We assemble switchgear, and our fitters set cast-resin current transformers into the cabinets by hand and sling.
We need a floor-mounted pneumatic balancing manipulator with which one person can pick up, turn over and place them.

1. Volume: 200 a year. The maker is a plate-and-tube welding and machining shop. It has no casting or pressing dies, and its machining centre can't take tall frames.
2. Load: parts of 20 to 75 kg, one type per batch. The arm must float both empty and loaded.
3. The part's base frame has a closed tunnel, 80 mm wide and 16 mm high, right through it. A level lip, 100 mm wide, 20 mm thick and 35 mm deep, faces the operator, its middle 80 mm above the tunnel's roof. The centre of mass lies 130 mm behind the lip's edge, and within 80 mm of the lip's level.
4. Reach: the part's centre 2.5 m from the column at any working height, through 270° round it.
5. Height: take parts off a 144 mm pallet and set their base at up to 1.2 m. Lift at 0.2 m/s.
6. Cabinets: bring the part's centre 0.5 m inside, level, through an opening 600 mm wide.
7. Turn the part over by 180° and hold it at any angle between.
8. No hand force above 80 N.
9. After a stop, lost air or a cut hose, the part stays up and held. If a part is lost, the tool may jump 0.5 m at most.
10. Supply: plant air at 0.6 MPa, 600 L/min. There is no electric supply at the workplace. Indoors, dry.
11. Room: 650 mm square on a concrete floor. A crane passes 3.0 m above it. Total mass under 450 kg.

## Design

**A load that hangs beside the hand**

The cabinet sets the character of this machine. The part must go 0.5 m inside while the arm stays outside, so I put the part's centre 805 mm from the last vertical axis. At 75 kg that is 736 N × 0.805 m = 590 N·m of tilt. A rope balancer can't resist it, and an overhead rail would stand in the crane's path. It has to be a rigid arm on a column.

For the lift I compare a carriage on a mast with a parallelogram. With the arm stretched out, part and arm tilt the column by about 4 kN·m. On a carriage with guides 0.4 m apart that is 10 kN at each end, and 1% rolling drag on both already costs 200 N of hand force. The parallelogram turns on ball bearings and keeps the tool level by itself, so I take it.

The arms are 1,100 mm long, pivoted 2,020 mm above the floor. The forearm hangs from a vertical elbow axis and then runs level, so the fork's underside is at 833 mm when the arms are level. The arms swing from 39° down to 30° up, and the fork travels from 136 to 1,385 mm.

**The cylinder**

I estimate 180 kg at the elbow, part included. The cylinder pulls on a 285 mm tail behind the main pivot: 180 × 9.81 × 1,100/285 = 6.8 kN. A 125 mm bore with a 32 mm rod gives 5.7 kN on its rod side at 0.5 MPa, which is too little. A 160 mm bore with a 35 mm rod has 19,140 mm² and gives 9.6 kN, so it balances near 0.36 MPa and leaves room for regulation. Pivots and tail pin lie on one line. The ratio stays between 3.77 and 3.90 over the whole swing, so at one pressure the lift varies by 3.5%, or 60 N at 180 kg.

I make the cylinder in-house because its safety valves must sit in its caps. An air fuse stands in the front cap's port with the blocking valve screwed onto it, so once that valve shuts, no hose carries the air that holds the load. A second fuse, on the vented side, shuts if the tool rises faster than 0.3 m/s. The piston ends the travel on polyurethane rings after 324 mm.

**Arms, column and forearm**

With the forearm out sideways, the arms are twisted by about 1.8 kN·m. Flat bars would give way to that, so both arms are closed 80 × 80 × 5 tube in S355. Shared between the two, the twist makes 0.9 kN·m/(2 × 75² × 5 mm³) = 16 MPa of shear. Lifting bends the upper arm to about 60 MPa. Each pivot has two sealed 4207 bearings on a 35 mm pin.

The column is 170 × 8 tube, chosen for stiffness: 4 kN·m tilts its top by about 1.5 mm/m, or 4.5 mm at the part. Eight M16 anchors hold its 550 mm base. Square to an edge, three of them share 4 kN·m over 0.52 m, about 2.6 kN each.

The forearm is 70 × 6 tube, bent once at 150 mm radius. It sees 1.8 kN·m/17,800 mm³ = 101 MPa, which S355 carries easily. It also bends enough to tilt the wrist axis by about 1°. An 89 mm tube would halve that, but it bends badly at this radius and weighs more. I accept the tilt and deal with it at the wrist.

**Swivels that must turn easily and also stay put**

Slew, elbow and wrist each have two opposed taper roller bearings, set by a lock nut. At the slew, 4 kN·m over 0.18 m puts 22 kN on each bearing. At the elbow, 1.8 kN·m over 0.09 m puts 20 kN on each 30210. Both are small shares of the static ratings, about 150 kN or more at the slew and 90 kN at the elbow.

Slew and elbow are parked by spring calipers that air releases. Two faces × 4,000 N × 0.4 friction hold 370 N·m on the 250 mm slew disc and 450 N·m on the 300 mm elbow disc.

The wrist has no brake. Tilted by 1.1°, the loaded tool wants to swing with 736 × 0.805 × 0.019 = 11 N·m. A bronze ring, pressed by two spring stacks of 510 N, gives about that much friction, and costs the operator some 35 N at the handles. That leaves no margin against drift, so the springs' force has to be worked out again with the wrist tipped up.

**Holding and turning the transformer**

The tunnel suits a fork, 72 × 12 mm, which carries the part either way up. At its outer screw line the load bends it by 105 N·m, or 96 MPa across the countersunk holes. A bought parallel gripper closes two padded fingers on the lip and keeps the part on the fork. A plunger beside the fingers confirms that the lip is in.

With the centre of mass 80 mm off the roll axis, turning takes 736 × 0.08 = 59 N·m. A plain index pin would hold only set angles, and the part would fall through between them. I use a 36:1 worm with a 100 mm crank. At one-third efficiency the load asks 4.9 N·m there, and half a turn takes 18 turns of the crank. The lead angle is 4.8°, so the worm holds as long as friction stays above 0.083. That margin isn't wide, so an index plunger also locks both ends. Between them a slippery worm would let the part roll over, so its shaft runs through a 2 N·m friction brake, against 59/36 = 1.6 N·m from the load. The crank then asks (4.9 + 2)/0.1 = 69 N, where an 80 mm one would ask 86 N. Under loop handles that ran on to the box, its grip would pass at 30 mm and catch the knuckles, so they end 60 mm sooner and leave 49 mm.

**What the shop asks of the shapes**

At 200 a year, with no dies, the frames are laser-cut plate and sawn or bent tube, welded in jigs. Welding pulls them, so the flanges between the frames lose 3 mm in facing afterwards (20 mm plate ends at 17), and bearing seats are ground in line after welding. I split the machine at bolted flanges: column, slew unit, head, yoke, elbow, forearm and tool. The tall column, yoke and forearm don't fit the machining centre and need a larger machine. An outside shop must finish them, at a price still to be asked. Spindles are turned from toughened 42CrMo4. The two upright covers are vacuum-formed ABS, which needs only a simple raised tool.

**Air and hoses**

Apart from the operator's hands, all power and control is by air. Two regulators hold the empty and the loaded balance, and a selector puts one of them in charge, depending on whether a gripped part is signalled. A 5 litre receiver and the valve cabinet hang on either side of the head. Lifting at 65 mm/s of piston speed takes 75 L/min at pressure, about 345 L/min of free air.

One 20 mm sleeve with a 6 mm tube and five 4 mm tubes runs through the lower arm and along the forearm. It has free loops at the cabinet, elbow and wrist. The elbow brake has its own hose.

**Assembly and service**

The column is anchored and levelled first. The slew unit comes from the bench with its bearings set; its disc and hub go on next, then head and yoke. The arms slide into their forks, and pins, spacers, shims and caps go in from outside. Cylinder, elbow, forearm and tool follow, then hoses, balance settings and a proof load. The wrist's stop and buffers come out from below once the tool is off.

**Check against the brief**

- Volume: plate, tube and bar work in jigs suits 200 a year, except the tall frames; the hours are not costed.
- Part's frame: met. The 72 × 12 mm fork enters the 80 × 16 mm tunnel (tipped up, only with the taper given under Cabinet), and the fingers open to 40 mm for the 20 mm lip.
- Load, 75 kg: met, 6.8 kN needed of 9.6 kN. Each new type of part needs the loaded regulator set again.
- Reach, 2.5 m: met, 2.85 m with the arms at their lowest and 3.10 m level. Slew is 330°.
- Height: met for parts that stand at the pallet's front edge. The fork goes down to 136 mm, and its upper face up to 1,397 mm. Cap screws would hang 8 mm lower and could touch a deck that runs on under them, and a 196 mm roll disc would hang 6 mm lower too; the countersunk screws and the 184 mm disc end level with the fork. Whether that clears the deck with the fork tipped up depends on the thickness of the tunnel's floor, still to be asked. It can't enter a part that stands on the bare floor.
- Speed: met, 65 mm/s × 3.86 = 0.25 m/s.
- Supply: met. Lifting draws 345 of the 600 L/min, and nothing needs electricity.
- Cabinet: reach met, the wrist axis stays 305 mm outside. Width met for the tool: the crank's grip stands out furthest, 144 mm from the middle, where the opening leaves 300 mm. Level is missed: the part droops by about 1° as the forearm bends, and the tool's beam and fork add some 0.4°. The jigs must tip wrist housing and beam up by the droop at 75 kg. That levels the part only with the tool straight on; the error left with the wrist turned, or with lighter parts, has to be worked out. Empty, the fork then points up by as much as 1.4°: it must taper from 140 mm inside the tunnel, where that takes 3.4 of the 4 mm play, and the forearm must hang 0.7 m × 0.024 = 17 mm lower.
- Turning over: 180° met; holding at any angle is to be tested on a greased worm.
- Hand force: to be tested. I expect 69 N at the crank and 35 to 70 N at the wrist, the most where the tilt's 11 N·m adds to the ring's. Up and down, the changing ratio takes some 30 N each way with the pressure set for its middle; seal drag in the cylinder comes on top and is unknown.
- Stop or lost air: the cylinder is shut in, both brakes close, and a check valve keeps the grip. To be tested.
- Cut hose: missed for the hose that feeds the cylinder. The throttle passes 370 L/min and the plant supplies 600, so the receiver stays full and the blocking valve open. The air fuse then lets the part sink at 0.1 m/s until someone presses a stop. A pressure-operated valve must vent the blocking valve's pilot when this hose loses pressure. Its place in the full cabinet and its trip pressure, below the 0.22 MPa of the empty balance, have to be worked out, and the drop until then needs a test. Missed too for the gripper's closing and part-present tubes: a cut in either ends the load signal, the selector goes over to the empty balance, and the part sinks. A device that shuts the cylinder in that case has to be worked out.
- Lost part: I estimate a jump of 0.31 m, because the shut-in air is a spring. To be tested.
- Room: met, 550 mm base, and 2,622 mm at the elbow's top with the arms raised.
- Mass: met. The pieces add up to about 380 kg, inside 450.

Three weak spots remain. Folded right in, forearm and tool can meet the column, so the operator must swing them clear before lifting. That can trap a hand: an elbow lug that follows the stop pin's circle must end the fold sooner, at an angle still to be worked out. The hose loop at the wrist bends tightly at the ends of its travel and needs a life test. The stops at slew and elbow have only an 8 mm polyurethane wall to catch a swinging load, and they need a trial too.

The model that follows doesn't have the tipped-up wrist and beam yet, with the fork's taper and the lower forearm, nor the devices for a cut hose or gripper tube, nor the elbow lug that ends the fold sooner. All of them hold up its release.

design.py (build123d, millimetres) builds the pieces and their assembly, and ends with product, the parts list, where each made piece names the folder of its shop programs. Its other words: bodies: what moves as one, the first standing still; joins: how the copies of a body hold; joints: a tree, each at 0 in the pose drawn; stops: copies that meet at the end of a range; loops: pins that close a linkage; couples: gears, screws, belts and cables; cables: drawn only; order: each copy with the way it comes from, and how far; show: about six seconds of the product at work; stands: false if it is held, hung or bolted down; mounted: what a wall, door or bench holds; carries: the load of its use; yearly: how many are made in a year; spec: the ratings, loads, sizes and flows of such a product; drives: what moves each axis; tools: tool points with their payload; unit: two parts of one bought reducer or screw. Part 1 of 5:

FILE: design.py
"""Column-mounted pneumatic balancing manipulator for 75 kg, with a roll-over tool for current transformers."""
import math
from collections import namedtuple
from functools import cache

from build123d import *


# ---------------------------------------------------------------- pose and travel, degrees
SLEW_POSE = -8  # the head, from the base plate's edge; the arms point along the head's -x
LIFT_POSE = -30  # the arms, from level
ELBOW_POSE = 54  # the forearm, from pointing back at the column
WRIST_POSE = -98  # the tool, from straight on
ELBOW_SWING, WRIST_SWING, ROLL_SWING = 150, 170, 180  # swivel travel
PAYLOAD = 75

# ---------------------------------------------------------------- standard parts
G18, G14, G38, G12 = 9.73, 13.16, 16.66, 20.96  # ISO 228 pipe threads G1/8, G1/4, G3/8, G1/2
PITCH = {5: 0.8, 6: 1, 8: 1.25, 10: 1.5, 12: 1.75, 16: 2, 24: 2, G18: 0.907, G14: 1.337, G38: 1.337, G12: 1.814}
CLEAR = {5: 5.5, 6: 6.6, 8: 9, 10: 11, 12: 13.5, 16: 18}  # ISO 273 clearance holes
COUNTERBORE = {6: 11, 8: 14, 10: 17.5}
CAP_HEAD = {5: (8.5, 4), 6: (10, 5), 8: (13, 6), 10: (16, 8), 12: (18, 10), 16: (24, 14)}  # head, key
HEXAGON = {8: (13, 6.8), 10: (16, 8.4), 12: (18, 10.8), 16: (24, 14.8), 24: (36, 21.5)}  # across flats, nut height
WASHER = {5: (5.3, 10, 1), 16: (17, 30, 3)}
COUNTERSUNK = 2.24  # ISO 10642 head, in diameters
SLIP = 0.03  # comes off pins and pilots
JOURNAL_FIT, CUP_FIT, RING_FIT = 0.02, 0.03, 0.02  # interference of journals, of tapered cups and of ball bearings' outer rings
PIN_FIT, DOWEL_FIT, RUBBER_FIT = 0.04, 0.02, 0.3  # interference of stop pins and bronze bushes, of dowels, and of rubber cases
LEAD_IN = 0.5
DOWEL, ROLL_DOWEL = 10, 8
DOWEL_TIGHT, DOWEL_SLIP, ROLL_DOWEL_TIGHT = DOWEL - DOWEL_FIT, DOWEL + 0.1, ROLL_DOWEL - DOWEL_FIT
FIT_UP = 0.3  # round a tube that is welded into a cut hole
FACING = 3  # comes off a frame's bolted faces, spot faces, register and pivot holes after welding
MAIN_HOSE, PILOT_HOSE, MAIN_TUBE, FEED_TUBE, PILOT_TUBE = 16, 12, 12, 6, 4  # hoses run outside the cabinet, tubes inside it and in the bundle

# Bearings, lock nuts and seals inside the joints
Bearing = namedtuple("Bearing", "code bore outside width cone cup grams rows corner", defaults=[1, 1])
SLEW_TOP = Bearing("30216", 80, 140, 28.25, 26, 22, 1650)
SLEW_FOOT = Bearing("30214", 70, 125, 26.25, 24, 21, 1250)
ELBOW_BEARING = Bearing("30210", 50, 90, 21.75, 20, 17, 540, corner=1.5)
WRIST_BEARING = Bearing("32008", 40, 68, 19, 19, 14.5, 270)
PIVOT_BEARING = Bearing("4207-2RS", 35, 72, 23, 23, 23, 400, rows=2)
ROLL_BEARING = Bearing("6006-2RS", 30, 55, 13, 13, 13, 120)
Lock = namedtuple("Lock", "size thread pitch outside height washer key tab")  # DIN 981 nut with DIN 5406 tab washer, whose tab is key wide and tab deep
SLEW_LOCK = Lock(14, 70, 2, 92, 12, 1.5, 8, 3.5)
ELBOW_LOCK = Lock(10, 50, 1.5, 70, 11, 1.25, 6, 2.5)
WRIST_LOCK = Lock(8, 40, 1.5, 58, 9, 1.25, 6, 2.5)
ROLL_LOCK = Lock(6, 30, 1.5, 45, 7, 1.25, 5, 2.5)
TAB_PLAY = 0.5  # all round a tab in its slot
SLEW_SEAL, ELBOW_SEAL, WRIST_SEAL = (120, 140, 12), (80, 100, 10), (50, 68, 8)  # DIN 3760: shaft, bore, width
ELBOW_CAP, WRIST_CAP = (90, 8), (68, 8)
THREAD_PAST, JOURNAL_PAST = 3, 3  # a thread beyond its nut, a journal beyond its cone

# ---------------------------------------------------------------- base and column
PLATE = 20  # base plate and every large flange
FACED_PLATE = PLATE - FACING  # what is left of a welded flange
BASE, BASE_OPENING = 550, 140
ANCHOR_AT, ANCHOR_HEIGHT = 245, 62
LEVEL_AT, LEVEL_LENGTH = (250, -120), 55
COLUMN_D, COLUMN_WALL = 170, 8
COLUMN_TOP = 1020  # the flange's upper face
COLUMN_LENGTH = COLUMN_TOP - PLATE - FACED_PLATE
GUSSET_T, GUSSET_HEIGHT, GUSSET_REACH, GUSSET_TOP, GUSSET_TOE, GUSSET_WAIST = 12, 415, 283, 103, 55, (186, 214)
RIB_T, RIB_REACH, COLUMN_RIB = 10, 122, 88
SNIPE = 12  # clears the weld in a corner
COLUMN_FLANGE_D, BOLT_RADIUS, JACK_LENGTH = 252, 105, 45
COLUMN_PILOT, PILOT_LENGTH = 150, 6
REGISTER_STEP, REGISTER_SPARE = 2, 2  # the hub's register is so much wider than the cut hole, and each is deeper than its pilot

# ---------------------------------------------------------------- slew
SLEEVE_D, SLEEVE_TOP = 160, 1250
SLEEVE_BORE, SLEEVE_WAIST, SLEEVE_STEP = 126, 115, 80  # each cup's shoulder clears its cage and leaves a lip for a drift
DISC_T, SLEW_DISC_D, SLEW_DISC_Z = 8, 250, 1222
RING_D, RING_T = 204, 12 - FACING
HUB_Z, HEAD_D = 1252, 256
SLEW_SPAN, SLEW_HEAD_T, SLEW_PILOT, SLEW_HOLLOW, HUB_THREAD = 183, 28, (60, 10), 25, 18
STOP_PIN, STOP_HEAD, STOP_D, STOP_HEIGHT, STOP_LUG_T = 20, (24, 2), 36, 14, 15  # a headed pin in a polyurethane sleeve meets a lug
SLEW_STOP_R, SLEW_STOP_FIXED, SLEW_STOP_MOVING, SLEW_LUG_HEIGHT, LUG_NOTCH = 100, 30, 240, 27, (104.5, 29)
CALIPER_RISE, CALIPER_SHIM, CALIPER_OUT, CALIPER_PITCH, CALIPER_FOOT = 44, 2, 24, 46, (36, 70)  # from the disc's rim
SLEW_CALIPER_AT, PAD_GAP, PAD_FORCE = 150, 0.5, 4000

# ---------------------------------------------------------------- head
HEAD_Z, HEAD_PLATE_T = HUB_Z + PLATE, 25 - FACING
BARREL_WALL, BARREL_LENGTH = 6, 341
BARREL_Z = HEAD_Z + HEAD_PLATE_T
YOKE_Z = BARREL_Z + BARREL_LENGTH + FACED_PLATE
HEAD_TAIL, HEAD_TAIL_WIDTH, HEAD_OPENING = 295, 110, 120
BRACKET_T, BRACKET_WIDTH, BRACKET_HEIGHT, BRACKET_OUT, BRACKET_Z, BRACKET_BEND = 8, 100, 266, 145, 1307, 15
BRACKET_LEG = 74
BARREL_CLIP_Z, BARREL_CLIP_REACH, BARREL_CLIP_OUT = 1590, 18, 11  # holds the receiver's hose under the lower arm's sweep
KEY_HOLE_D, KEY_WINDOW, KEY_WINDOWS_AT = 20, (74, 42, 8), (69, 163)  # let a key turn the flange screws behind the bracket
BRACKET_HOLES = [(x, y) for y in (34, 220) for x in (-35, 35)]
SIDE_T, SIDE_GAP = 15, 124  # uprights and elbow cheeks, and the room between them
UPRIGHT_Z, UPRIGHT_WIDTH, UPRIGHT_HEIGHT = YOKE_Z + FACED_PLATE, 164, 500
PIVOT_Z, PIVOT_SPACING = 2020, 175
COVER_WIDTH, COVER_DEPTH, COVER_HEIGHT, COVER_FLAT, COVER_CROWN, COVER_INSET = 171.2, 56, 506, 136, 41, 17
COVER_WALL, COVER_DRAFT, COVER_RADIUS, COVER_GAP = 2.5, 3, 3, 1
COVER_SCREWS, COVER_SCREW_Z, COVER_THREAD = (83, 448), 7.5, 11

# ---------------------------------------------------------------- arms
ARM_LENGTH, ARM, ARM_WALL, ARM_CORNER = 1100, 80, 5, 8
BOSS_D, BOSS_LENGTH, BOSS_BORE, COPE_BACK = 90, 120, 65, 29
PIVOT_SLEEVE = 70  # between the two bearings of a pivot
PIVOT_HOLE, SLEEVE_COLLAR = 42, (BOSS_BORE - 0.6, 6)  # the hole takes a spacer from outside; the collar centres the sleeve in its boss
# Each cap seats on a spot face that is milled after welding. Its shim is picked from 0.3 to 0.8 to stand 0.05 proud, so that the cap nips stack and fork
SPOT_FACE_D, SPOT_FACE_Z, PIVOT_SHIM = 50, SIDE_T - FACING, 0.5
PIVOT_END = SIDE_GAP / 2 + SPOT_FACE_Z
PIVOT_SPACER = PIVOT_END - PIVOT_SHIM - PIVOT_SLEEVE / 2 - PIVOT_BEARING.width
PIN_CAP_D, PIN_CAP_T = 48, 10
PIN_THREAD = 2  # in diameters
TAIL, TAIL_T, TAIL_OUT, TAIL_ROOT_R, TAIL_EAR_R, TAIL_FINGER = 285, 15, 35, 62, 40, (140, 50)
TAIL_HOLES_AT, TAIL_HOLES_R, TAIL_HOLE_D = 195, 25, 10
EYE_D, TAIL_CAP_D, CLEVIS_CAP_D, EYE_CAP_T = 25, 60, 34, 8
HOSE_ENTRY, BRAKE_EXIT, HOSE_EXIT, HOSE_HOLE, BRAKE_HOLE = 330, 790, 860, 46, 30  # along the lower arm

# ---------------------------------------------------------------- lift cylinder, heights from its clevis pin
CLEVIS_X, CLEVIS_Z = 247, 1330
BORE, CYLINDER_WALL, ROD_D = 160, 5, 35
CAP_SIZE, CAP_CORNER, TIE_SPACING, TIE_D = 180, 12, 140, 16  # ISO 15552, 160 bore
LUG_T, LUG_R, LUG_FOOT, EAR_T, EAR_R, EAR_FOOT = 25, 27, 76, 20, 26, 110
LUG_BUSH = (28, 12, 35, 2)  # outside, length, flange, flange thickness
CLEVIS_PLATE_Z, CLEVIS_PLATE_T, REAR_CAP_T, FRONT_CAP_Z, FRONT_CAP_T = 30, 12, 36, 387, 42
REAR_SOCKET, FRONT_SOCKET = 22, 19  # the barrel's seats
BARREL_LEAD_IN = (4, 20)  # length and angle, for the piston's seal
REAR_CAP_Z = CLEVIS_PLATE_Z + CLEVIS_PLATE_T
CYLINDER_FLOOR, CYLINDER_ROOF = REAR_CAP_Z + REAR_CAP_T - REAR_SOCKET, FRONT_CAP_Z + FRONT_SOCKET
CYLINDER_TOP = FRONT_CAP_Z + FRONT_CAP_T
TIE_FROM, TIE_TO, TIE_THREAD = 11, 455, 40
SOCKET_D, SOCKET_PLAY = 168.5, 0.08  # each end of the barrel is machined true with its bore, and centres its cap
BARREL_RING, BARREL_GROOVE = (165, 2), (165.4, 2.7, 8)  # a groove's root, its width, and its middle from the barrel's end
GLAND_D, GLAND_HEIGHT, GLAND_SPIGOT = 78, 30, 50
GLAND_BUSH, GLAND_SEAL, GLAND_WIPER, GLAND_RING = (39, 30), (43, 6, 5), (43, 5), (46, 2.5, 3.15, -14)
PISTON_T, PISTON_PLAY, PISTON_SOCKET = 20, 0.5, 4
PISTON_SEAL, PISTON_BAND = (150, 11.5, 6), (157, 2.5, 6.5)  # groove: root, from, width
PISTON_RING, PISTON_RECESS = (14, 2.5), (19.5, 2)  # seals the piston's screw hole under the rod
BUFFER, BUFFER_RECESS = (80, 56, 5), (80.2, 2)  # a polyurethane ring in each cap ends the lift
BUFFER_PROUD = BUFFER[2] - BUFFER_RECESS[1]
BREATHER_AT, BREATHER_HOLE, RISE_FUSE_HEIGHT, BLEED_D, ORIFICE_D = (0, 60), 36, 36, 1.5, 1
EYE_TO_PISTON, EYE_TO_ROD, EYE_COLLAR, EYE_THREAD, EYE_WIDTH, ROD_NUT = 468, 80, (38, 28), 42, 31, 12
EYE_SHANK = EYE_TO_ROD - ROD_NUT + EYE_THREAD
VALVE_AT, SENSE_AT, FUSE_HEIGHT = (-55, -5), (24, 56), 32  # at full lift the blocking valve's top passes between the tail plates
PORT_THREAD, SENSE_THREAD, PORT_DEPTH, PORT_RISER, RISER_D, TIE_HOLE = 10, 12, 34, 66, 6, 17
PISTON_THREAD, ROD_END_THREAD, GLAND_THREAD = 28, 34, 13

# ---------------------------------------------------------------- elbow, heights from the bracket's underside
ELBOW_OFFSET, ELBOW_PIN_Z = 172, 45
CHEEK_FRONT, CHEEK_HEIGHT, CHEEK_EAR, CHEEK_SLOPE = 85, 135, 50, 65
DECK_T, DECK_REAR, SHELF_T = 10, 95, 12
ELBOW_SLEEVE_D, ELBOW_SLEEVE_BORE = 110, 80
ELBOW_SHAFT_Z, ELBOW_SPAN, ELBOW_PILOT, ELBOW_HEAD_D, ELBOW_HEAD_T, ELBOW_SCREW_R = 14, 96, 25, 116, 23, 48
ELBOW_FILLET = 1.2  # between the spindle's journal and its shoulder, clear of the cone's corner
ELBOW_DISC_D, ELBOW_HUB_Z, ELBOW_HUB_D = 300, -27, 190
ELBOW_STOP_R, ELBOW_LUG_FROM, ELBOW_LUG_TO = 78, 62, 92
LABEL, LABEL_AT = (105, 68, 1), (37, 68)
CHEEK_JIG_HOLES = [(-5, 48), (79, 88)]  # locate a cheek for welding and milling; the rating plate covers the near ones

# ---------------------------------------------------------------- forearm, in the elbow's heights
FOREARM_D, FOREARM_WALL, FOREARM_BEND, FOREARM_LENGTH, FOREARM_Z = 70, 6, 150, 1027, -643
FOREARM_TOP = ELBOW_HUB_Z - PLATE - FACED_PLATE
FOREARM_GUSSET, SMALL_RIB_T = (78, 112), 8
SPINE_HEIGHT, SPINE_TOP, SPINE_END, SPINE_RUN_OUT = 22, -300, 485, 36
GRIP_D, GRIP_WALL = 22, 2
RAIL_FROM, RAIL_TO, RAIL_RISE, RAIL_BEND = 600, 896, 108, 35
POST_T, POST_D, POST_LUG, POST_TOP, POST_SOCKET = 28, 88, 34, 56, 17
BUNDLE_D, CLIP_OUT, CLIP_REACH = 20, 50, 24

# ---------------------------------------------------------------- wrist and tool, heights from the wrist housing's underside
WRIST_Z, WRIST_D, WRIST_HEIGHT, WRIST_BORE, WRIST_FLAT, WRIST_FLAT_FROM = -715, 104, 115, 61, 39, 10
WRIST_SHAFT_Z, WRIST_SPAN, WRIST_GAP, WRIST_PILOT = 10, 79, 3, 24
WRIST_STOP_R, WRIST_STOP_LENGTH, WRIST_SLOT, WRIST_SLOT_DEPTH, WRIST_SEAL_Z = 43, 28, 11, 7, 1
# The stop dowel stands in a slider, which lies between two buffers in a track through the spindle's flange. Widths, then degrees to each side
TRACK, TRACK_PLAY = 18, 0.4
TRACK_END, SLIDER_END, SLIDER_GIVE, BUFFER_PRELOAD = 36, 13, 20, 0.5
DRAG_RING, DRAG_SPRING = (102, 50.5, 2.5), (10, 5.2, 7.75)  # two set screws press the ring on the housing through disc springs
WRIST_GUSSET = 66
WRIST_FLANGE_D, TOOL_FLANGE_D, TOOL_FLANGE_T, TOOL_BOLT_R, TOOL_BOLT_ANGLE = 115, 118, 15 - FACING, 47.5, 60
BEAM, BEAM_WALL, BEAM_CORNER, BEAM_FROM, BEAM_TO, BEAM_CAP_T = 50, 5, 8, -50, 581, 3
BEAM_WINDOW, BEAM_WINDOW_AT = (66, 28, 5), 536
TIE_LUG, TIE_LUG_AT, TIE_LUG_HOLE = (20, 50, 8), (96, -17), 8  # stands out from the beam's side; its rear face, and its foot from the beam's axis
# A palm stop on the beam's rear end, whose two tubes run inside the beam, and one on the cabinet's lid
STOP_PLATE_T, BEAM_HOLE, BEAM_HOLE_AT = 8, 22, 350
PALM_FOOT, PALM_BODY, PALM_HEAD, PALM_HOLE, PALM_SCREW_R, PALM_PORT = (45, 3), (30, 27), (40, 12), 24, 24.5, (6, 8)
STOP_STEM, STOP_TRAVEL = (12, 8, 5), 4  # the stem: across, inside the valve, proud of it
BEAM_Z = -WRIST_GAP - PLATE - TOOL_FLANGE_T - BEAM / 2
HANDLE_FROM, HANDLE_TO, HANDLE_OUT, HANDLE_BEND, COLLAR_D, COLLAR_LENGTH = 67, 373, 104, 45, 32, 16  # end clear of a hand on the crank
BOX_FROM, BOX_TO, BOX_INSIDE, BOX_T, BOX_SIDE_T = 430, 574, 82, 10, 8
BOX_BELOW, BOX_CHIN, BULKHEAD_X = 66, 42, 470
BOX_TOP, ROLL_Z = BEAM_Z - BEAM / 2, -160
ROLL_SLEEVE_D, ROLL_SLEEVE_BORE = 66, 48
ROLL_HEAD_D, ROLL_HEAD_T, ROLL_GAP, ROLL_PILOT, ROLL_HOLLOW = 110, 12, 2, 24, 16
ROLL_FACE = BOX_TO + BOX_T
ROLL_SPAN = ROLL_FACE - BULKHEAD_X
ROLL_DISC_X, ROLL_DISC_D, ROLL_DISC_T = ROLL_FACE + ROLL_GAP + ROLL_HEAD_T, 184, 12  # ends level with the fork's underside
INDEX_R, INDEX_PIN, INDEX_HOLE, INDEX_LIFT, ROLL_STOP_R = 78, 10, 10.6, 10, 62
ROLL_SCREWS = [(x, y) for x in (-42, 42) for y in (-16, 16)]
# A crank turns the roll through a worm inside the box. Its lead angle of 4.8 degrees holds the load in any place, and a brake on its shaft does so if the worm is slippery.
MODULE, WHEEL_TEETH, WORM_D, WORM_LENGTH, WORM_HUB_D = 2, 36, 24, 36, 20
WHEEL_D, WHEEL_WIDTH, WHEEL_HUB = MODULE * (WHEEL_TEETH + 3), 24, (38, 4)
WHEEL_KEY, KEYWAY_DEPTH, KEYWAY_FROM = (8, 7, 22), 4, 0.5  # DIN 6885 A
WORM_X, WORM_DROP = BULKHEAD_X - WHEEL_HUB[1] - WHEEL_WIDTH / 2, (MODULE * WHEEL_TEETH + WORM_D) / 2
WORM_SHAFT_D, WORM_BUSH, WORM_PLAY, CROSS_PIN, WORM_PIN_AT = 12, (16, 10, 22, 2), 0.4, 4, 29
CRANK_R, CRANK_HUB, CRANK_GAP, CRANK_GRIP, CRANK_POSE = 100, 22, 2, (18, 55), 195
WORM_BRAKE, WORM_BRAKE_FOOT, WORM_BRAKE_SCREWS = (30, 16), (36, 42, 4), [(-11, 20), (11, 20)]  # between the box and the crank
GEAR_COVER_HOLE, GEAR_COVER_PITCH, GEAR_COVER_THREAD = 32, 50, 11
ROLL_CLAMPED = ROLL_SPAN + WHEEL_WIDTH + WHEEL_HUB[1]  # what the lock nut draws up
GRIPPER, GRIPPER_SCREWS, JAW_STROKE = (64, 160, 64), [(x, y) for x in (-24, 24) for y in (-56, 56)], 20
GRIPPER_PORT_R, GRIPPER_PORT, GRIPPER_THREAD = 5, (8, 4), 16
# Beside the fingers, the part's upstand presses a valve's plunger in when it is fully between them
PRESENCE, PRESENCE_SCREWS, PRESENCE_THREAD, PLUNGER_D, PLUNGER_INSIDE, PLUNGER_TRAVEL = (30, 40, 12), [(0, -13), (0, 13)], 10, 8, 14, 12
FINGER, FINGER_SCREWS, JAW_T, PAD_T = (60, 30, 24), [(-21, 17), (21, 17)], 8, 3
FORK_LENGTH, FORK_WIDTH, FORK_T = 390, 72, 12
FORK_SCREWS = [(x, y) for x in (12, 52) for y in (-24, 24)]  # into the gripper's end
FORK_TIP, FORK_BEVEL, FORK_NOSE = 4, 6, (40, 5)  # the tip's thickness, the angle of both its faces, and the taper of its sides
FORK_DROP = GRIPPER[1] / 2  # its upper face, below the roll axis
BUTTONS, BUTTONS_AT, BUTTON_SCREWS, BUTTON_PITCH = (108, 34, 26), (500, 52), [(-34, -6), (34, -6)], 26
BUTTON_HEEL = (30, 35)  # hangs under its rear end and takes the tubes

# ---------------------------------------------------------------- air receiver and valve cabinet
TANK_D, TANK_HEIGHT, TANK_DISH, TANK_OUT, TANK_Z, TANK_PORT = 150, 364, 36, 236, 1289, (20, 184)
CABINET, CABINET_Z, SHEET, SHEET_BEND, LID_RIM = (300, 405, 120), 1492.5, 1.5, 1.5, 20
PANEL, FOOT_T = (284, 380, 6), 2.5
PIPE_W, PILOT_W = 42, 78  # levels of the main and pilot tubes above the back wall
LID_SCREWS, LID_SCREW_W, LID_STOP_AT = (-100, 100), 109, (-60, -10)
# Push-in bulkhead unions for 16 and 12 mm hose, and the bundle's connector: thread, flats, length outside and inside the wall's outer face
Union = namedtuple("Union", "d flats outside inside")
MAIN_UNION, PILOT_UNION, BUNDLE_UNION = Union(28, 32, 26, 30), Union(22, 27, 24, 28), Union(32, 36, 20, 16)
UNION_PITCH, UNION_NUT, REDUCER = 1.5, 6, 10  # a plug-in reducer makes up so much of a hose union's length inside
GAUGE_D, KNOB_D, BOWL_D, SHUT_OFF_X, RISER_X = 42, 30, 44, -47, 125
# Each valve on the panel: its place, and the spacing of its two screws
FILTER, MAIN_REGULATOR, MANIFOLD = ((45, -95), (-76, 64)), ((-72, -5), (84, 0)), ((-72, 125), (78, 0))
EMPTY_REGULATOR, LOADED_REGULATOR = ((10, 85), (0, 0)), ((80, 85), (0, 0))
SELECTOR, TIMER = ((45, 0), (90, 0)), ((-126, 60), (0, 88))
RESERVOIR, LOW_PRESSURE = ((-92, -152), (84, 0)), ((45, 177), (64, 0))
SETTING_SCREWS = [(-24, 34), (24, 34)]


def sin(degrees):
    return math.sin(math.radians(degrees))


def cos(degrees):
    return math.cos(math.radians(degrees))


def tan(degrees):
    return math.tan(math.radians(degrees))


def around(radius, count, start=0):
    """Places on a bolt circle."""
    return [Rot(0, 0, start + 360 * k / count) * Pos(radius, 0) for k in range(count)]


def places(points, z=0):
    return [Pos(x, y, z) for x, y in points]


def touching(radius, size):
    """The angle at which a point on a circle lies so far from a radius."""
    return math.degrees(math.asin(size / radius))


def bolted(valve):
    (x, y), (across, along) = valve
    return [(x + side * across / 2, y + side * along / 2) for side in (-1, 1)]


FLIP, STAND, ALONG_X = Rot(180, 0, 0), Rot(90, 0, 0), Plane.YZ.location
UP = (Align.CENTER, Align.CENTER, Align.MIN)

ANCHORS = places([(x, y) for x in (-ANCHOR_AT, 0, ANCHOR_AT) for y in (-ANCHOR_AT, 0, ANCHOR_AT) if x or y])
LEVELS = [turn * Pos(*LEVEL_AT) for turn in around(0, 4)]
DIAGONALS = around(0, 4, 45)
COLUMN_BOLTS, JACKS = around(BOLT_RADIUS, 8, 22.5), around(BOLT_RADIUS, 4)
SLEW_DISC_SCREWS = around((SLEEVE_D + RING_D) / 4, 6)
SLEW_STOP, SLEW_LUG = around(SLEW_STOP_R, 1, SLEW_STOP_MOVING)[0], Rot(0, 0, SLEW_STOP_FIXED)
HUB_SCREWS, HEAD_BOLTS, HEAD_DOWELS = around(45, 8, 22.5), around(BOLT_RADIUS, 6, 30), around(BOLT_RADIUS, 2)
CALIPER_SCREWS = places([(CALIPER_OUT, side * CALIPER_PITCH / 2) for side in (-1, 1)])
TIES = places([(x * TIE_SPACING / 2, y * TIE_SPACING / 2) for x in (-1, 1) for y in (-1, 1)])
GLAND_SCREWS, TAIL_HOLES = around(32, 3), [Pos(TAIL_HOLES_AT, 0) * spot for spot in around(TAIL_HOLES_R, 4)]
ELBOW_HUB_SCREWS, FOREARM_BOLTS, FOREARM_DOWEL = around(ELBOW_SCREW_R, 8, 22.5), around(78, 8, 22.5), around(ELBOW_SCREW_R, 1, 135)[0]
ELBOW_DISC_SCREWS, ELBOW_STOP = around(ELBOW_STOP_R, 4, 45), Pos(ELBOW_STOP_R, 0)
TOOL_BOLTS = around(TOOL_BOLT_R, 2, TOOL_BOLT_ANGLE) + around(TOOL_BOLT_R, 2, -TOOL_BOLT_ANGLE)
(WRIST_DOWEL, WRIST_STOP), DRAG_SCREWS = around(WRIST_STOP_R, 2), around(WRIST_STOP_R, 2, 90)
ROLL_STOP, INDEX_HOLES = around(ROLL_STOP_R, 1, 90)[0], around(INDEX_R, 2)
ROLL_STOPS = [around(ROLL_STOP_R, 1, angle + 2 * side * touching(ROLL_STOP_R, ROLL_DOWEL / 2))[0] for angle, side in ((90, -1), (90 + ROLL_SWING, 1))]
GRIPPER_PORTS = around(GRIPPER_PORT_R, 3, 90)  # close, open, part present
PALM_SCREWS, PALM_PORTS = around(PALM_SCREW_R, 2, 45), around(PALM_PORT[0], 2)
CABINET_BOLTS = [(x, BRACKET_Z + y - CABINET_Z) for x, y in BRACKET_HOLES]
PANEL_SCREWS = [at for valve in (FILTER, MAIN_REGULATOR, MANIFOLD, SELECTOR, TIMER, RESERVOIR, LOW_PRESSURE) for at in bolted(valve)]
PANEL_SCREWS += [(valve[0][0] + x, valve[0][1] + y) for valve in (EMPTY_REGULATOR, LOADED_REGULATOR) for x, y in SETTING_SCREWS]
GAUGES, SHUT_OFF = [FILTER[0], EMPTY_REGULATOR[0], LOADED_REGULATOR[0]], (FILTER[0][0] + SHUT_OFF_X, FILTER[0][1])


def seat_of(bearing):
    return bearing.outside - (CUP_FIT if bearing.cup < bearing.width else RING_FIT)


def journal_of(bearing):
    """The corners of the tight journal beside a spindle's shoulder."""
    return [(bearing.bore + JOURNAL_FIT, z) for z in (0, bearing.cone + JOURNAL_PAST)]


def facing(origin, normal, across=None):
    """A place at origin whose z runs along normal."""
    return (Plane(origin, across, normal) if across else Plane(origin, z_dir=normal)).location


def cabinet_wall(side, along, height=PIPE_W):
    """A place on the outside of the cabinet's wall on that side, z outward."""
    x, y = side
    return facing((x * CABINET[0] / 2 if x else along, y * CABINET[1] / 2 if y else along, height), (x, y, 0), (0, 0, 1))


# Supply, to the receiver, from the receiver, to the cylinder; and pressure sense, blocking pilot, slew brake, elbow brake
BULKHEADS = [cabinet_wall(*at) for at in (((0, -1), SHUT_OFF[0]), ((0, 1), RISER_X), ((0, 1), MANIFOLD[0][0]), ((-1, 0), -100))]
PILOT_BULKHEADS = [cabinet_wall(*at) for at in (((0, 1), TIMER[0][0]), ((0, 1), -14), ((1, 0), -120, PILOT_W), ((1, 0), 95, PILOT_W))]
CONNECTOR, BOWL_OPENING = cabinet_wall((1, 0), 150, PILOT_W), cabinet_wall((0, -1), FILTER[0][0])
LID_FIXINGS = [cabinet_wall((0, side), x, LID_SCREW_W) for side in (1, -1) for x in LID_SCREWS]
# On the cover's two drafted sides, z outward
COVER_FIXINGS = [facing((side * (COVER_WIDTH / 2 - COVER_SCREW_Z * tan(COVER_DRAFT)), y, COVER_SCREW_Z + 0.2), (side * cos(COVER_DRAFT), 0, sin(COVER_DRAFT)), (0, 1, 0))
                 for side in (-1, 1) for y in COVER_SCREWS]
# On the forearm tube: z out of its wall, x along it
CLIPS = [facing((x, side * FOREARM_D / 2, z), (0, side, 0), along) for x, z, side, along in (
    (0, -214, -1, (0, 0, -1)), (0, -467, -1, (0, 0, -1)), (176, FOREARM_Z, -1, (1, 0, 0)), (409, FOREARM_Z, -1, (-1, 0, 0)),
    (700, FOREARM_Z, 1, (1, 0, 0)), (800, FOREARM_Z, 1, (-1, 0, 0)))]


# ================================================================ sketches and cutters that many pieces share
def outline(*corners, plane=Plane.XY):
    """A sketch through corners (x, y), or (x, y, radius) where they are rounded."""
    with BuildSketch(plane) as sketch:
        Polygon(*[corner[:2] for corner in corners], align=None)
        for x, y, *radius in corners:
            if radius:
                fillet(sketch.vertices().sort_by_distance((x, y, 0))[0], radius[0])
    return sketch.sketch


def profile(*corners):
    """The half section of a turned piece through corners (diameter, z), or (diameter, z, chamfer)."""
    points, sharp = [], [Vector(corner[0] / 2, corner[1]) for corner in corners]
    for k, (at, corner) in enumerate(zip(sharp, corners)):
        beside = (sharp[k - 1], sharp[(k + 1) % len(sharp)])
        points += [at + (other - at).normalized() * corner[2] for other in beside] if len(corner) > 2 else [at]
    return outline(*[(point.X, point.Y) for point in points], plane=Plane.XZ)


def annulus(outside, inside, plane=Plane.XY):
    with BuildSketch(plane) as sketch:
        Circle(outside / 2)
        Circle(inside / 2, mode=Mode.SUBTRACT)
    return sketch.sketch


def box_section(size, wall, corner, plane):
    with BuildSketch(plane) as sketch:
        RectangleRounded(size, size, corner)
        RectangleRounded(size - 2 * wall, size - 2 * wall, corner - wall, mode=Mode.SUBTRACT)
    return sketch.sketch


def tap_drill(d):
    return round(d - PITCH[d], 1) if d < 14 else round((d - PITCH[d]) * 2) / 2


def drill_depth(d, depth):
    return depth + 3 * PITCH[d]


@cache
def drilled(d, depth):
    """A blind hole down from z = 0, with the drill's point."""
    with BuildPart() as hole:
        revolve(profile((0, 3), (d, 3), (d, -depth), (0, -depth - d / 2 / tan(59))), Axis.Z)
    return hole.part


@cache
def tapped(d, depth, deeper=None):
    """A blind thread down from z = 0, in its tap drill's hole."""
    with BuildPart() as hole:
        add(drilled(tap_drill(d), deeper or drill_depth(d, depth)))
        with Locations((0, 0, -depth)):
            Cylinder(d / 2, depth + 3, align=UP)
    return hole.part


def lead_in(part, z, diameter, size=LEAD_IN):
    """Breaks the mouths of the bores of one diameter on the face at z."""
    mouths = [edge for edge in part.edges().filter_by(GeomType.CIRCLE) if abs(edge.radius - diameter / 2) < 0.001 and abs(edge.arc_center.Z - z) < 0.001]
    return part.chamfer(size, None, mouths)


def countersunk(d):
    return dict(radius=CLEAR[d] / 2, counter_sink_radius=COUNTERSUNK * d / 2, counter_sink_angle=90)


def counterbored(d, depth):
    return dict(radius=CLEAR[d] / 2, counter_bore_radius=COUNTERBORE[d] / 2, counter_bore_depth=depth)


def up(z):
    return Pos(0, 0, z)


def lifted(spots, z):
    return [up(z) * spot for spot in spots]


# ================================================================ base and column
def make_base_plate():
    with BuildPart() as plate:
        with BuildSketch():
            RectangleRounded(BASE, BASE, 6)
            Circle(BASE_OPENING / 2, mode=Mode.SUBTRACT)
        extrude(amount=PLATE)
        with Locations(*ANCHORS):  # M16 floor anchors
            Hole(CLEAR[16] / 2 + 1)
        with Locations(*LEVELS):
            Hole(12 / 2)
    return plate.part


def make_column_tube():
    with BuildPart() as tube:
        extrude(annulus(COLUMN_D, COLUMN_D - 2 * COLUMN_WALL), COLUMN_LENGTH)
    return tube.part


def make_base_gusset():
    root = COLUMN_D / 2
    with BuildPart() as gusset:
        with BuildSketch():
            with BuildLine():
                Polyline((GUSSET_TOP, GUSSET_HEIGHT), (root, GUSSET_HEIGHT), (root, SNIPE), (root + SNIPE, 0), (GUSSET_REACH, 0), (GUSSET_REACH, GUSSET_TOE))
                ThreePointArc((GUSSET_REACH, GUSSET_TOE), GUSSET_WAIST, (GUSSET_TOP, GUSSET_HEIGHT))
            make_face()
        extrude(amount=GUSSET_T)
    return gusset.part


def make_column_flange():
    with BuildPart() as flange:
        extrude(annulus(COLUMN_FLANGE_D, COLUMN_PILOT - 2 * FACING), FACED_PLATE)
        with Locations((0, 0, FACED_PLATE)):
            Hole(COLUMN_PILOT / 2, PILOT_LENGTH + REGISTER_SPARE)
        with Locations(*COLUMN_BOLTS):
            Hole(16 / 2)
    return lead_in(flange.part, FACED_PLATE, COLUMN_PILOT)


def make_column_rib():
    root = COLUMN_D / 2
    with BuildPart() as rib:
        extrude(outline((root, -8), (root + 8, 0), (RIB_REACH, 0), (RIB_REACH, -8), (root + 5, -COLUMN_RIB), (root, -COLUMN_RIB)), RIB_T)
    return rib.part


# ================================================================ slew unit
SLEW_SHAFT_Z = HUB_Z - SLEW_HEAD_T


def make_slew_sleeve():
    """z = 0 is the face that stands on the column."""
    top = SLEEVE_TOP - COLUMN_TOP
    upper = SLEW_SHAFT_Z - SLEW_TOP.width - COLUMN_TOP
    lower = SLEW_SHAFT_Z - SLEW_SPAN + SLEW_FOOT.width - COLUMN_TOP
    pilot = COLUMN_PILOT - 0.1
    with BuildPart() as sleeve:
        revolve(profile((pilot, -PILOT_LENGTH, 1), (pilot, 0), (SLEEVE_D, 0, 0.5), (SLEEVE_D, top, 1), (seat_of(SLEW_TOP), top, 1), (seat_of(SLEW_TOP), upper),
                        (SLEEVE_BORE, upper), (SLEEVE_BORE, SLEEVE_STEP + 6), (SLEEVE_WAIST, SLEEVE_STEP), (SLEEVE_WAIST, lower),
                        (seat_of(SLEW_FOOT), lower), (seat_of(SLEW_FOOT), -PILOT_LENGTH, 1)), Axis.Z)
        with Locations(SLEW_NIPPLE):
            Hole(6 / 2, (SLEEVE_D - SLEEVE_BORE) / 2 + 5)
    return sleeve.part


SLEW_NIPPLE = facing((-SLEEVE_D / 2, 0, 110), (-1, 0, 0))


def make_slew_flange():
    with BuildPart() as flange:
        extrude(annulus(COLUMN_FLANGE_D, SLEEVE_D + FIT_UP), FACED_PLATE)
        with Locations(*COLUMN_BOLTS):
            Hole(CLEAR[16] / 2)
        with Locations(*JACKS):
            Hole(12 / 2)
    return flange.part


def make_slew_rib():
    root, height = SLEEVE_D / 2, SLEW_DISC_Z - RING_T - COLUMN_TOP - FACED_PLATE
    with BuildPart() as rib:
        extrude(outline((root, 8), (root + 8, 0), (RIB_REACH, 0), (RIB_REACH, 10), (RING_D / 2 - 4, height), (root + 6, height), (root, height - 6)), RIB_T)
    return rib.part


def make_disc_ring():
    with BuildPart() as ring:
        extrude(annulus(RING_D, SLEEVE_D + FIT_UP), RING_T)
        with Locations(*SLEW_DISC_SCREWS):
            Hole(8 / 2)
    return ring.part


def make_slew_disc():
    with BuildPart() as disc:
        extrude(annulus(SLEW_DISC_D, SLEEVE_D + 1), DISC_T)
        with BuildSketch(Plane(SLEW_LUG)):  # passes the stop lug and its welds
            RectangleRounded(*LUG_NOTCH, 4, align=(Align.MIN, Align.CENTER))
        extrude(amount=DISC_T, mode=Mode.SUBTRACT)
        with Locations(*lifted(SLEW_DISC_SCREWS, DISC_T)):
            CounterSinkHole(**countersunk(8))
    return disc.part


def make_slew_lug():
    """Welded against the sleeve once the disc ring under it has been faced."""
    root, tip = SLEEVE_D / 2, RING_D / 2
    with BuildPart() as lug:
        extrude(outline((root, 0), (tip, 0), (tip, SLEW_LUG_HEIGHT, 2), (root, SLEW_LUG_HEIGHT)), STOP_LUG_T)
    return lug.part


def spindle_tip(lock, span):
    return span + lock.washer + lock.height + THREAD_PAST


def thread_relief(lock, span):
    """Root diameter, and the z of its two walls."""
    return lock.thread - 1.5 * lock.pitch, span - 2 - (4.15 if lock.pitch == 2 else 3), span - 2


def locked_end(lock, span):
    """The corners of a spindle's relief and thread, beyond the bearing whose back face is at span."""
    root, start, end = thread_relief(lock, span)
    return [(lock.thread, start), (root, start), (root, end), (lock.thread, end), (lock.thread, spindle_tip(lock, span), 1.2)]


def tab_floor(lock):
    return lock.thread / 2 - lock.tab - TAB_PLAY


@cache
def keyway(floor, width, start, end):
    """A flat-bottomed slot along a spindle's +x side, straight from start to end, with round ends."""
    with BuildPart() as slot:
        with BuildSketch(Plane.YZ.offset(floor)), Locations((0, (start + end) / 2)):
            SlotCenterToCenter(end - start, width, rotation=90)
        extrude(amount=10)
    return slot.part


def tab_slot(lock, span):
    return keyway(tab_floor(lock), lock.key + 2 * TAB_PLAY, span - TAB_PLAY, spindle_tip(lock, span) + 1)


def make_slew_spindle():
    """z = 0 is the shoulder of its head; it hangs upside down."""
    pilot, head, end = SLEW_PILOT[0] - SLIP, SLEW_SEAL[0], -SLEW_HEAD_T - SLEW_PILOT[1]
    journal, waist, neck = journal_of(SLEW_TOP), SLEW_TOP.bore - 4, SLEW_SPAN - SLEW_FOOT.width - 3
    with BuildPart() as spindle:
        revolve(profile((SLEW_HOLLOW, end), (pilot, end, 1), (pilot, -SLEW_HEAD_T), (head, -SLEW_HEAD_T, 0.5), (head, 0, 1), *journal,
                        (waist, journal[1][1] + 4), (waist, neck - 6), (SLEW_FOOT.bore, neck), *locked_end(SLEW_LOCK, SLEW_SPAN),
                        (SLEW_HOLLOW, spindle_tip(SLEW_LOCK, SLEW_SPAN))), Axis.Z)
        add(tab_slot(SLEW_LOCK, SLEW_SPAN), mode=Mode.SUBTRACT)
        with Locations(*[Pos(0, 0, -SLEW_HEAD_T) * spot * FLIP for spot in HUB_SCREWS]):
            add(tapped(12, HUB_THREAD), mode=Mode.SUBTRACT)
    return spindle.part


def make_slew_hub():
    with BuildPart() as hub:
        extrude(annulus(HEAD_D, SLEW_PILOT[0] - REGISTER_STEP), PLATE)
        Hole(SLEW_PILOT[0] / 2, SLEW_PILOT[1] + REGISTER_SPARE)
        for spots, d in ((HUB_SCREWS, CLEAR[12]), (HEAD_BOLTS, 16), (HEAD_DOWELS, DOWEL_TIGHT), ([SLEW_STOP], STOP_PIN)):
            with Locations(*spots):
                Hole(d / 2)
    return lead_in(hub.part, 0, SLEW_PILOT[0])


def stop_pin(shank):
    """Pressed in below z = 0; its head keeps the sleeve on."""
    d, (head, thickness) = STOP_PIN + PIN_FIT, STOP_HEAD
    with BuildPart() as pin:
        revolve(profile((0, -shank), (d, -shank, 1), (d, STOP_HEIGHT), (head, STOP_HEIGHT), (head, STOP_HEIGHT + thickness), (0, STOP_HEIGHT + thickness)), Axis.Z)
    return pin.part


def make_slew_stop():
    return stop_pin(PLATE - 1)


def make_caliper_shim():
    """Its thickness is picked to centre the caliper on the disc."""
    with BuildPart() as shim:
        with BuildSketch(), Locations((CALIPER_OUT, 0)):
            RectangleRounded(*CALIPER_FOOT, 3)
        extrude(amount=CALIPER_SHIM)
        with Locations(*CALIPER_SCREWS):
            Hole(CLEAR[12] / 2)
    return shim.part


# ================================================================ head
SLEW_CALIPER = Rot(0, 0, SLEW_CALIPER_AT) * Pos(SLEW_DISC_D / 2, 0)
CALIPER_BACK, CALIPER_SEAT = CALIPER_OUT + CALIPER_FOOT[0] / 2, CALIPER_FOOT[1] / 2 + 3


def make_head_plate():
    with BuildPart() as plate:
        with BuildSketch():
            Circle(HEAD_D / 2)
            add(outline((0, -HEAD_TAIL_WIDTH / 2), (HEAD_TAIL, -HEAD_TAIL_WIDTH / 2, 10), (HEAD_TAIL, HEAD_TAIL_WIDTH / 2, 10), (0, HEAD_TAIL_WIDTH / 2)))
            with Locations(SLEW_CALIPER):  # the caliper's seat
                RectangleRounded(2 * CALIPER_BACK, 2 * CALIPER_SEAT, 10)
            Circle(HEAD_OPENING / 2, mode=Mode.SUBTRACT)
        extrude(amount=HEAD_PLATE_T)
        for spots, d in ((HEAD_BOLTS, CLEAR[16]), (HEAD_DOWELS, DOWEL_SLIP), ([SLEW_CALIPER * spot for spot in CALIPER_SCREWS], CLEAR[12])):
            with Locations(*spots):
                Hole(d / 2)
    return plate.part


BARREL_CLIP = facing((-COLUMN_D / 2, 0, BARREL_CLIP_Z - BARREL_Z), (-1, 0, 0), (0, 0, 1))
BARREL_TAP = BARREL_CLIP * Pos(-BARREL_CLIP_REACH, 0)


def make_head_barrel():
    with BuildPart() as barrel:
        extrude(annulus(COLUMN_D, COLUMN_D - 2 * BARREL_WALL), BARREL_LENGTH)
        with Locations(BARREL_TAP):
            Hole(5 / 2, BARREL_WALL + 2)
    return barrel.part


def make_barrel_flange():
    with BuildPart() as flange:
        extrude(annulus(HEAD_D, HEAD_OPENING), FACED_PLATE)
        for spots, d in ((HEAD_BOLTS, CLEAR[16]), (HEAD_DOWELS, DOWEL_TIGHT)):
            with Locations(*spots):
                Hole(d / 2)
    return flange.part


OIL_HOLE, OIL_HOLE_D = facing((LUG_R, 0, LUG_T / 2), (1, 0, 0)), 5


def make_cylinder_lug():
    foot = BARREL_Z - CLEVIS_Z
    with BuildPart() as lug:
        with BuildSketch():
            Circle(LUG_R)
            Polygon((-LUG_FOOT / 2, foot), (LUG_FOOT / 2, foot), (LUG_R, foot + 16), (LUG_R, 0), (-LUG_R, 0), (-LUG_R, foot + 16), align=None)
            Circle(LUG_BUSH[0] / 2, mode=Mode.SUBTRACT)
        extrude(amount=LUG_T)
        with Locations(OIL_HOLE):
            Hole(OIL_HOLE_D / 2, LUG_R - 8)
    return lug.part

KEY_HOLE = facing((0, BRACKET_HEIGHT, BRACKET_OUT - BOLT_RADIUS), (0, 1, 0))


def make_side_bracket():
    """Carries the receiver on one side and the cabinet on the other."""
    t, inner = BRACKET_T, BRACKET_HEIGHT - BRACKET_T
    with BuildPart() as bracket:
        extrude(outline((0, 0), (BRACKET_HEIGHT, 0, BRACKET_BEND + t), (BRACKET_HEIGHT, BRACKET_LEG), (inner, BRACKET_LEG),
                        (inner, t, BRACKET_BEND), (0, t), plane=Plane.YZ), BRACKET_WIDTH / 2, both=True)
        with Locations(*places(BRACKET_HOLES)):
            Hole(CLEAR[8] / 2, t + 1)
        with Locations(facing((0, BRACKET_HEIGHT, BRACKET_OUT), (0, 1, 0))):
            Hole((COLUMN_D + FIT_UP) / 2, t + 1)
        with Locations(KEY_HOLE):
            Hole(KEY_HOLE_D / 2, t + 1)
        with BuildSketch(), Locations(*[(0, y) for y in KEY_WINDOWS_AT]):
            RectangleRounded(*KEY_WINDOW)
        extrude(amount=t, mode=Mode.SUBTRACT)
    return bracket.part


def make_yoke_base():
    with BuildPart() as base:
        extrude(annulus(HEAD_D, 40), FACED_PLATE)
        for spots, d in ((HEAD_BOLTS, 16), (HEAD_DOWELS, DOWEL_SLIP)):
            with Locations(*spots):
                Hole(d / 2)
    return base.part


UPRIGHT_PIVOTS = [(0, PIVOT_Z - UPRIGHT_Z - drop) for drop in (0, PIVOT_SPACING)]
SPOT_FACED = dict(radius=PIVOT_HOLE / 2, counter_bore_radius=SPOT_FACE_D / 2, counter_bore_depth=FACING)
COVER_TAPS = [spot * Pos(0, 0, -COVER_WALL - 0.5) for spot in COVER_FIXINGS]


def make_upright():
    half = UPRIGHT_WIDTH / 2
    with BuildPart() as upright:
        extrude(outline((-half, 0), (half, 0), (half, UPRIGHT_HEIGHT, 4), (-half, UPRIGHT_HEIGHT, 4)), SIDE_T)
        with Locations(*places(UPRIGHT_PIVOTS, SIDE_T)):
            CounterBoreHole(**SPOT_FACED)
        with Locations(*COVER_TAPS):
            add(tapped(5, COVER_THREAD), mode=Mode.SUBTRACT)
    return lead_in(upright.part, SPOT_FACE_Z, PIVOT_HOLE)


def make_yoke_bridge():
    with BuildPart() as bridge:
        Box(UPRIGHT_WIDTH - 8, SIDE_GAP, SIDE_T, align=UP)
    return bridge.part


def cover_body(grow, below=30):
    """The room inside the cover, grown by a wall; it runs on past the rim and the open foot."""
    skin = COVER_WALL + COVER_RADIUS
    half, depth, flat = COVER_WIDTH / 2 - skin, COVER_DEPTH - skin, COVER_FLAT / 2 - skin * tan(22.5)
    top, lean = COVER_HEIGHT - skin, tan(COVER_DRAFT)

    def section(y, front):
        knee = (front + flat - half) / (1 - lean)
        side = [(half + 30 * lean, -30), (half - knee * lean, knee), (flat, front)]
        return outline(*side, *[(-x, z) for x, z in side[::-1]], plane=Plane.XZ.offset(-y))

    with BuildPart() as body:
        loft([section(-below, depth), section(top - COVER_CROWN, depth), section(top + 5, depth - COVER_INSET * (COVER_CROWN + 5) / COVER_CROWN)], ruled=True)
        split(bisect_by=Plane((0, top, 0), z_dir=(0, 1, lean)), keep=Keep.BOTTOM)
        offset(amount=COVER_RADIUS + grow, kind=Kind.ARC)
    return body.part


def make_upright_cover():
    with BuildPart() as cover:
        add(cover_body(COVER_WALL))
        add(cover_body(0), mode=Mode.SUBTRACT)
        with Locations((0, COVER_GAP)):
            Box(2 * COVER_WIDTH, 2 * COVER_HEIGHT, 2 * COVER_DEPTH, align=(Align.CENTER, Align.MIN, Align.MIN), mode=Mode.INTERSECT)
        with Locations(*COVER_FIXINGS):
            Hole(CLEAR[5] / 2, 6)
    return cover.part


# ================================================================ arms and their pivots
@cache
def coped_tube():
    """Runs along -x from the head's pivot; the pivots lie along y."""
    with BuildPart() as tube:
        extrude(box_section(ARM, ARM_WALL, ARM_CORNER, Plane.YZ.offset(COPE_BACK - ARM_LENGTH)), ARM_LENGTH - 2 * COPE_BACK)
        with Locations(STAND, Pos(-ARM_LENGTH, 0, 0) * STAND):
            Hole((BOSS_D + FIT_UP) / 2)
    return tube.part


ARM_VENT, VENT_D = Pos(-100, 0, -ARM / 2) * FLIP, 6
HOSE_HOLES = [facing((-HOSE_ENTRY, ARM / 2, 0), (0, 1, 0)), Pos(-HOSE_EXIT, 0, -ARM / 2) * FLIP]
BRAKE_HOSE_HOLE = Pos(-BRAKE_EXIT, 0, -ARM / 2) * FLIP


def make_upper_arm_tube():
    with BuildPart() as tube:
        add(coped_tube())
        with Locations(ARM_VENT):
            Hole(VENT_D / 2, ARM_WALL + 1)
    return tube.part


def make_lower_arm_tube():
    with BuildPart() as tube:
        add(coped_tube())
        with Locations(*HOSE_HOLES):
            Hole(HOSE_HOLE / 2, ARM_WALL + 1)
        with Locations(BRAKE_HOSE_HOLE):
            Hole(BRAKE_HOLE / 2, ARM_WALL + 1)
    return tube.part


def make_pivot_boss():
    end, seat, shoulder = BOSS_LENGTH / 2, seat_of(PIVOT_BEARING), PIVOT_SLEEVE / 2
    with BuildPart() as boss:
        revolve(profile((BOSS_D, -end, 1), (BOSS_D, end, 1), (seat, end, 1), (seat, shoulder), (BOSS_BORE, shoulder),
                        (BOSS_BORE, -shoulder), (seat, -shoulder), (seat, -end, 1)), Axis.Z)
    return boss.part


def make_tail_plate():
    """Its two fingers lie on the upper arm's tube, and the boss passes through it."""
    lean = math.degrees(math.asin((TAIL_ROOT_R - TAIL_EAR_R) / TAIL))
    root, ear = (TAIL_ROOT_R * sin(lean), TAIL_ROOT_R * cos(lean)), (TAIL + TAIL_EAR_R * sin(lean), TAIL_EAR_R * cos(lean))
    half = [(-TAIL_FINGER[0], TAIL_FINGER[1]), root, ear]
    with BuildPart() as plate:
        with BuildSketch():
            Polygon(*half, *[(x, -y) for x, y in half[::-1]], align=None)
            with Locations((TAIL, 0)):
                Circle(TAIL_EAR_R)
            Circle((BOSS_D + FIT_UP) / 2, mode=Mode.SUBTRACT)
            Rectangle(2 * TAIL_FINGER[0], ARM + FIT_UP, align=(Align.MAX, Align.CENTER), mode=Mode.SUBTRACT)
        extrude(amount=TAIL_T)
        with Locations((TAIL, 0)):
            Hole(EYE_D / 2)
        with Locations(*TAIL_HOLES):
            Hole(TAIL_HOLE_D / 2)
    return plate.part


def turned_pin(d, length, screw):
    with BuildPart() as pin:
        revolve(profile((0, -length / 2), (d - SLIP, -length / 2, 1), (d - SLIP, length / 2, 1), (0, length / 2)), Axis.Z)
        with Locations(Pos(0, 0, length / 2), FLIP * Pos(0, 0, length / 2)):
            add(tapped(screw, PIN_THREAD * screw), mode=Mode.SUBTRACT)
    return pin.part


def turned_cap(d, thickness, screw):
    with BuildPart() as cap:
        revolve(profile((0, 0), (d, 0), (d, thickness, 2), (0, thickness)), Axis.Z)
        with Locations((0, 0, thickness)):
            CounterSinkHole(**countersunk(screw))
    return cap.part


def turned_tube(outside, inside, length, edge=0.3):
    with BuildPart() as tube:
        revolve(profile((inside, 0, edge), (outside, 0, edge), (outside, length, edge), (inside, length, edge)), Axis.Z)
    return tube.part


def make_pivot_pin():
    """A little shorter than its stack, so that its caps clamp the shims, spacers, inner rings and sleeve."""
    return turned_pin(PIVOT_BEARING.bore, 2 * (PIVOT_END - PIVOT_SHIM) - 0.6, 12)


def make_pivot_sleeve():
    inside, (collar, width), middle = PIVOT_BEARING.bore + 0.3, SLEEVE_COLLAR, PIVOT_SLEEVE / 2
    with BuildPart() as sleeve:
        revolve(profile((inside, 0, LEAD_IN), (PIVOT_HOLE, 0, LEAD_IN), (PIVOT_HOLE, middle - width / 2), (collar, middle - width / 2, LEAD_IN),
                        (collar, middle + width / 2, LEAD_IN), (PIVOT_HOLE, middle + width / 2), (PIVOT_HOLE, PIVOT_SLEEVE, LEAD_IN), (inside, PIVOT_SLEEVE, LEAD_IN)), Axis.Z)
    return sleeve.part


def make_pivot_spacer():
    """Goes in through the fork after the pin, and carries the pin in the fork's plate."""
    return turned_tube(PIVOT_HOLE - SLIP, PIVOT_BEARING.bore, PIVOT_SPACER, LEAD_IN)


def make_pivot_shim():
    with BuildPart() as shim:
        extrude(annulus(PIVOT_HOLE - 0.5, PIVOT_BEARING.bore + 0.3), PIVOT_SHIM)
    return shim.part


def make_pivot_cap():
    return turned_cap(PIN_CAP_D, PIN_CAP_T, 12)


def make_eye_pin():
    return turned_pin(EYE_D, 2 * TAIL_OUT - 0.6, 10)


def make_tail_cap():
    return turned_cap(TAIL_CAP_D, EYE_CAP_T, 10)


def make_clevis_cap():
    return turned_cap(CLEVIS_CAP_D, EYE_CAP_T, 10)


def make_tail_spacer():
    return turned_tube(31, EYE_D + 0.3, TAIL_OUT - TAIL_T - EYE_WIDTH / 2)


# ================================================================ lift cylinder
BARREL_D = BORE + 2 * CYLINDER_WALL
BARREL_SPAN, REGISTER_D = CYLINDER_ROOF - CYLINDER_FLOOR, SOCKET_D - SOCKET_PLAY
REGISTER_ENDS, BARREL_GROOVES = (REAR_SOCKET + 1, BARREL_SPAN - FRONT_SOCKET - 1), (BARREL_GROOVE[2], BARREL_SPAN - BARREL_GROOVE[2])
ROD_LENGTH = EYE_TO_PISTON - EYE_TO_ROD + PISTON_SOCKET
REAR_PORT = facing((CAP_SIZE / 2, 0, (REAR_CAP_T - REAR_SOCKET) / 2), (1, 0, 0))
FRONT_PORT = facing((CAP_SIZE / 2, 0, (FRONT_CAP_T + FRONT_SOCKET) / 2), (1, 0, 0))


@cache
def cap_blank(thickness):
    with BuildPart() as blank:
        with BuildSketch():
            RectangleRounded(CAP_SIZE, CAP_SIZE, CAP_CORNER)
        extrude(amount=thickness)
        with Locations(*TIES):
            Hole(TIE_HOLE / 2)
    return blank.part


def make_clevis_plate():
    with BuildPart() as plate:
        add(cap_blank(CLEVIS_PLATE_T))
        with Locations(BREATHER_AT):
            Hole(BREATHER_HOLE / 2)
    return plate.part


def make_clevis_ear():
    with BuildPart() as ear:
        with BuildSketch():
            Circle(EAR_R)
            half = [(EAR_R * cos(35), -EAR_R * sin(35)), (EAR_FOOT / 2, CLEVIS_PLATE_Z - 4), (EAR_FOOT / 2, CLEVIS_PLATE_Z)]
            Polygon(*half, *[(-x, y) for x, y in half[::-1]], align=None)
            Circle(EYE_D / 2, mode=Mode.SUBTRACT)
        extrude(amount=EAR_T)
    return ear.part


def make_rear_cap():
    """The room under the piston breathes through the rise fuse in its floor; with that shut, only through the bleed hole and the side port."""
    floor = REAR_CAP_T - REAR_SOCKET
    with BuildPart() as cap:
        add(cap_blank(REAR_CAP_T))
        with Locations((0, 0, REAR_CAP_T)):
            Hole(SOCKET_D / 2, REAR_SOCKET)
            Hole(BUFFER_RECESS[0] / 2, REAR_SOCKET + BUFFER_RECESS[1])
        with Locations(BREATHER_AT):
            Hole(G12 / 2)
        with Locations(REAR_PORT):
            add(tapped(G18, PORT_THREAD, PORT_DEPTH), mode=Mode.SUBTRACT)
        with Locations((PORT_RISER, 0, floor)):
            Hole(BLEED_D / 2, floor / 2)
    return lead_in(cap.part, REAR_CAP_T, SOCKET_D, 2 * LEAD_IN)
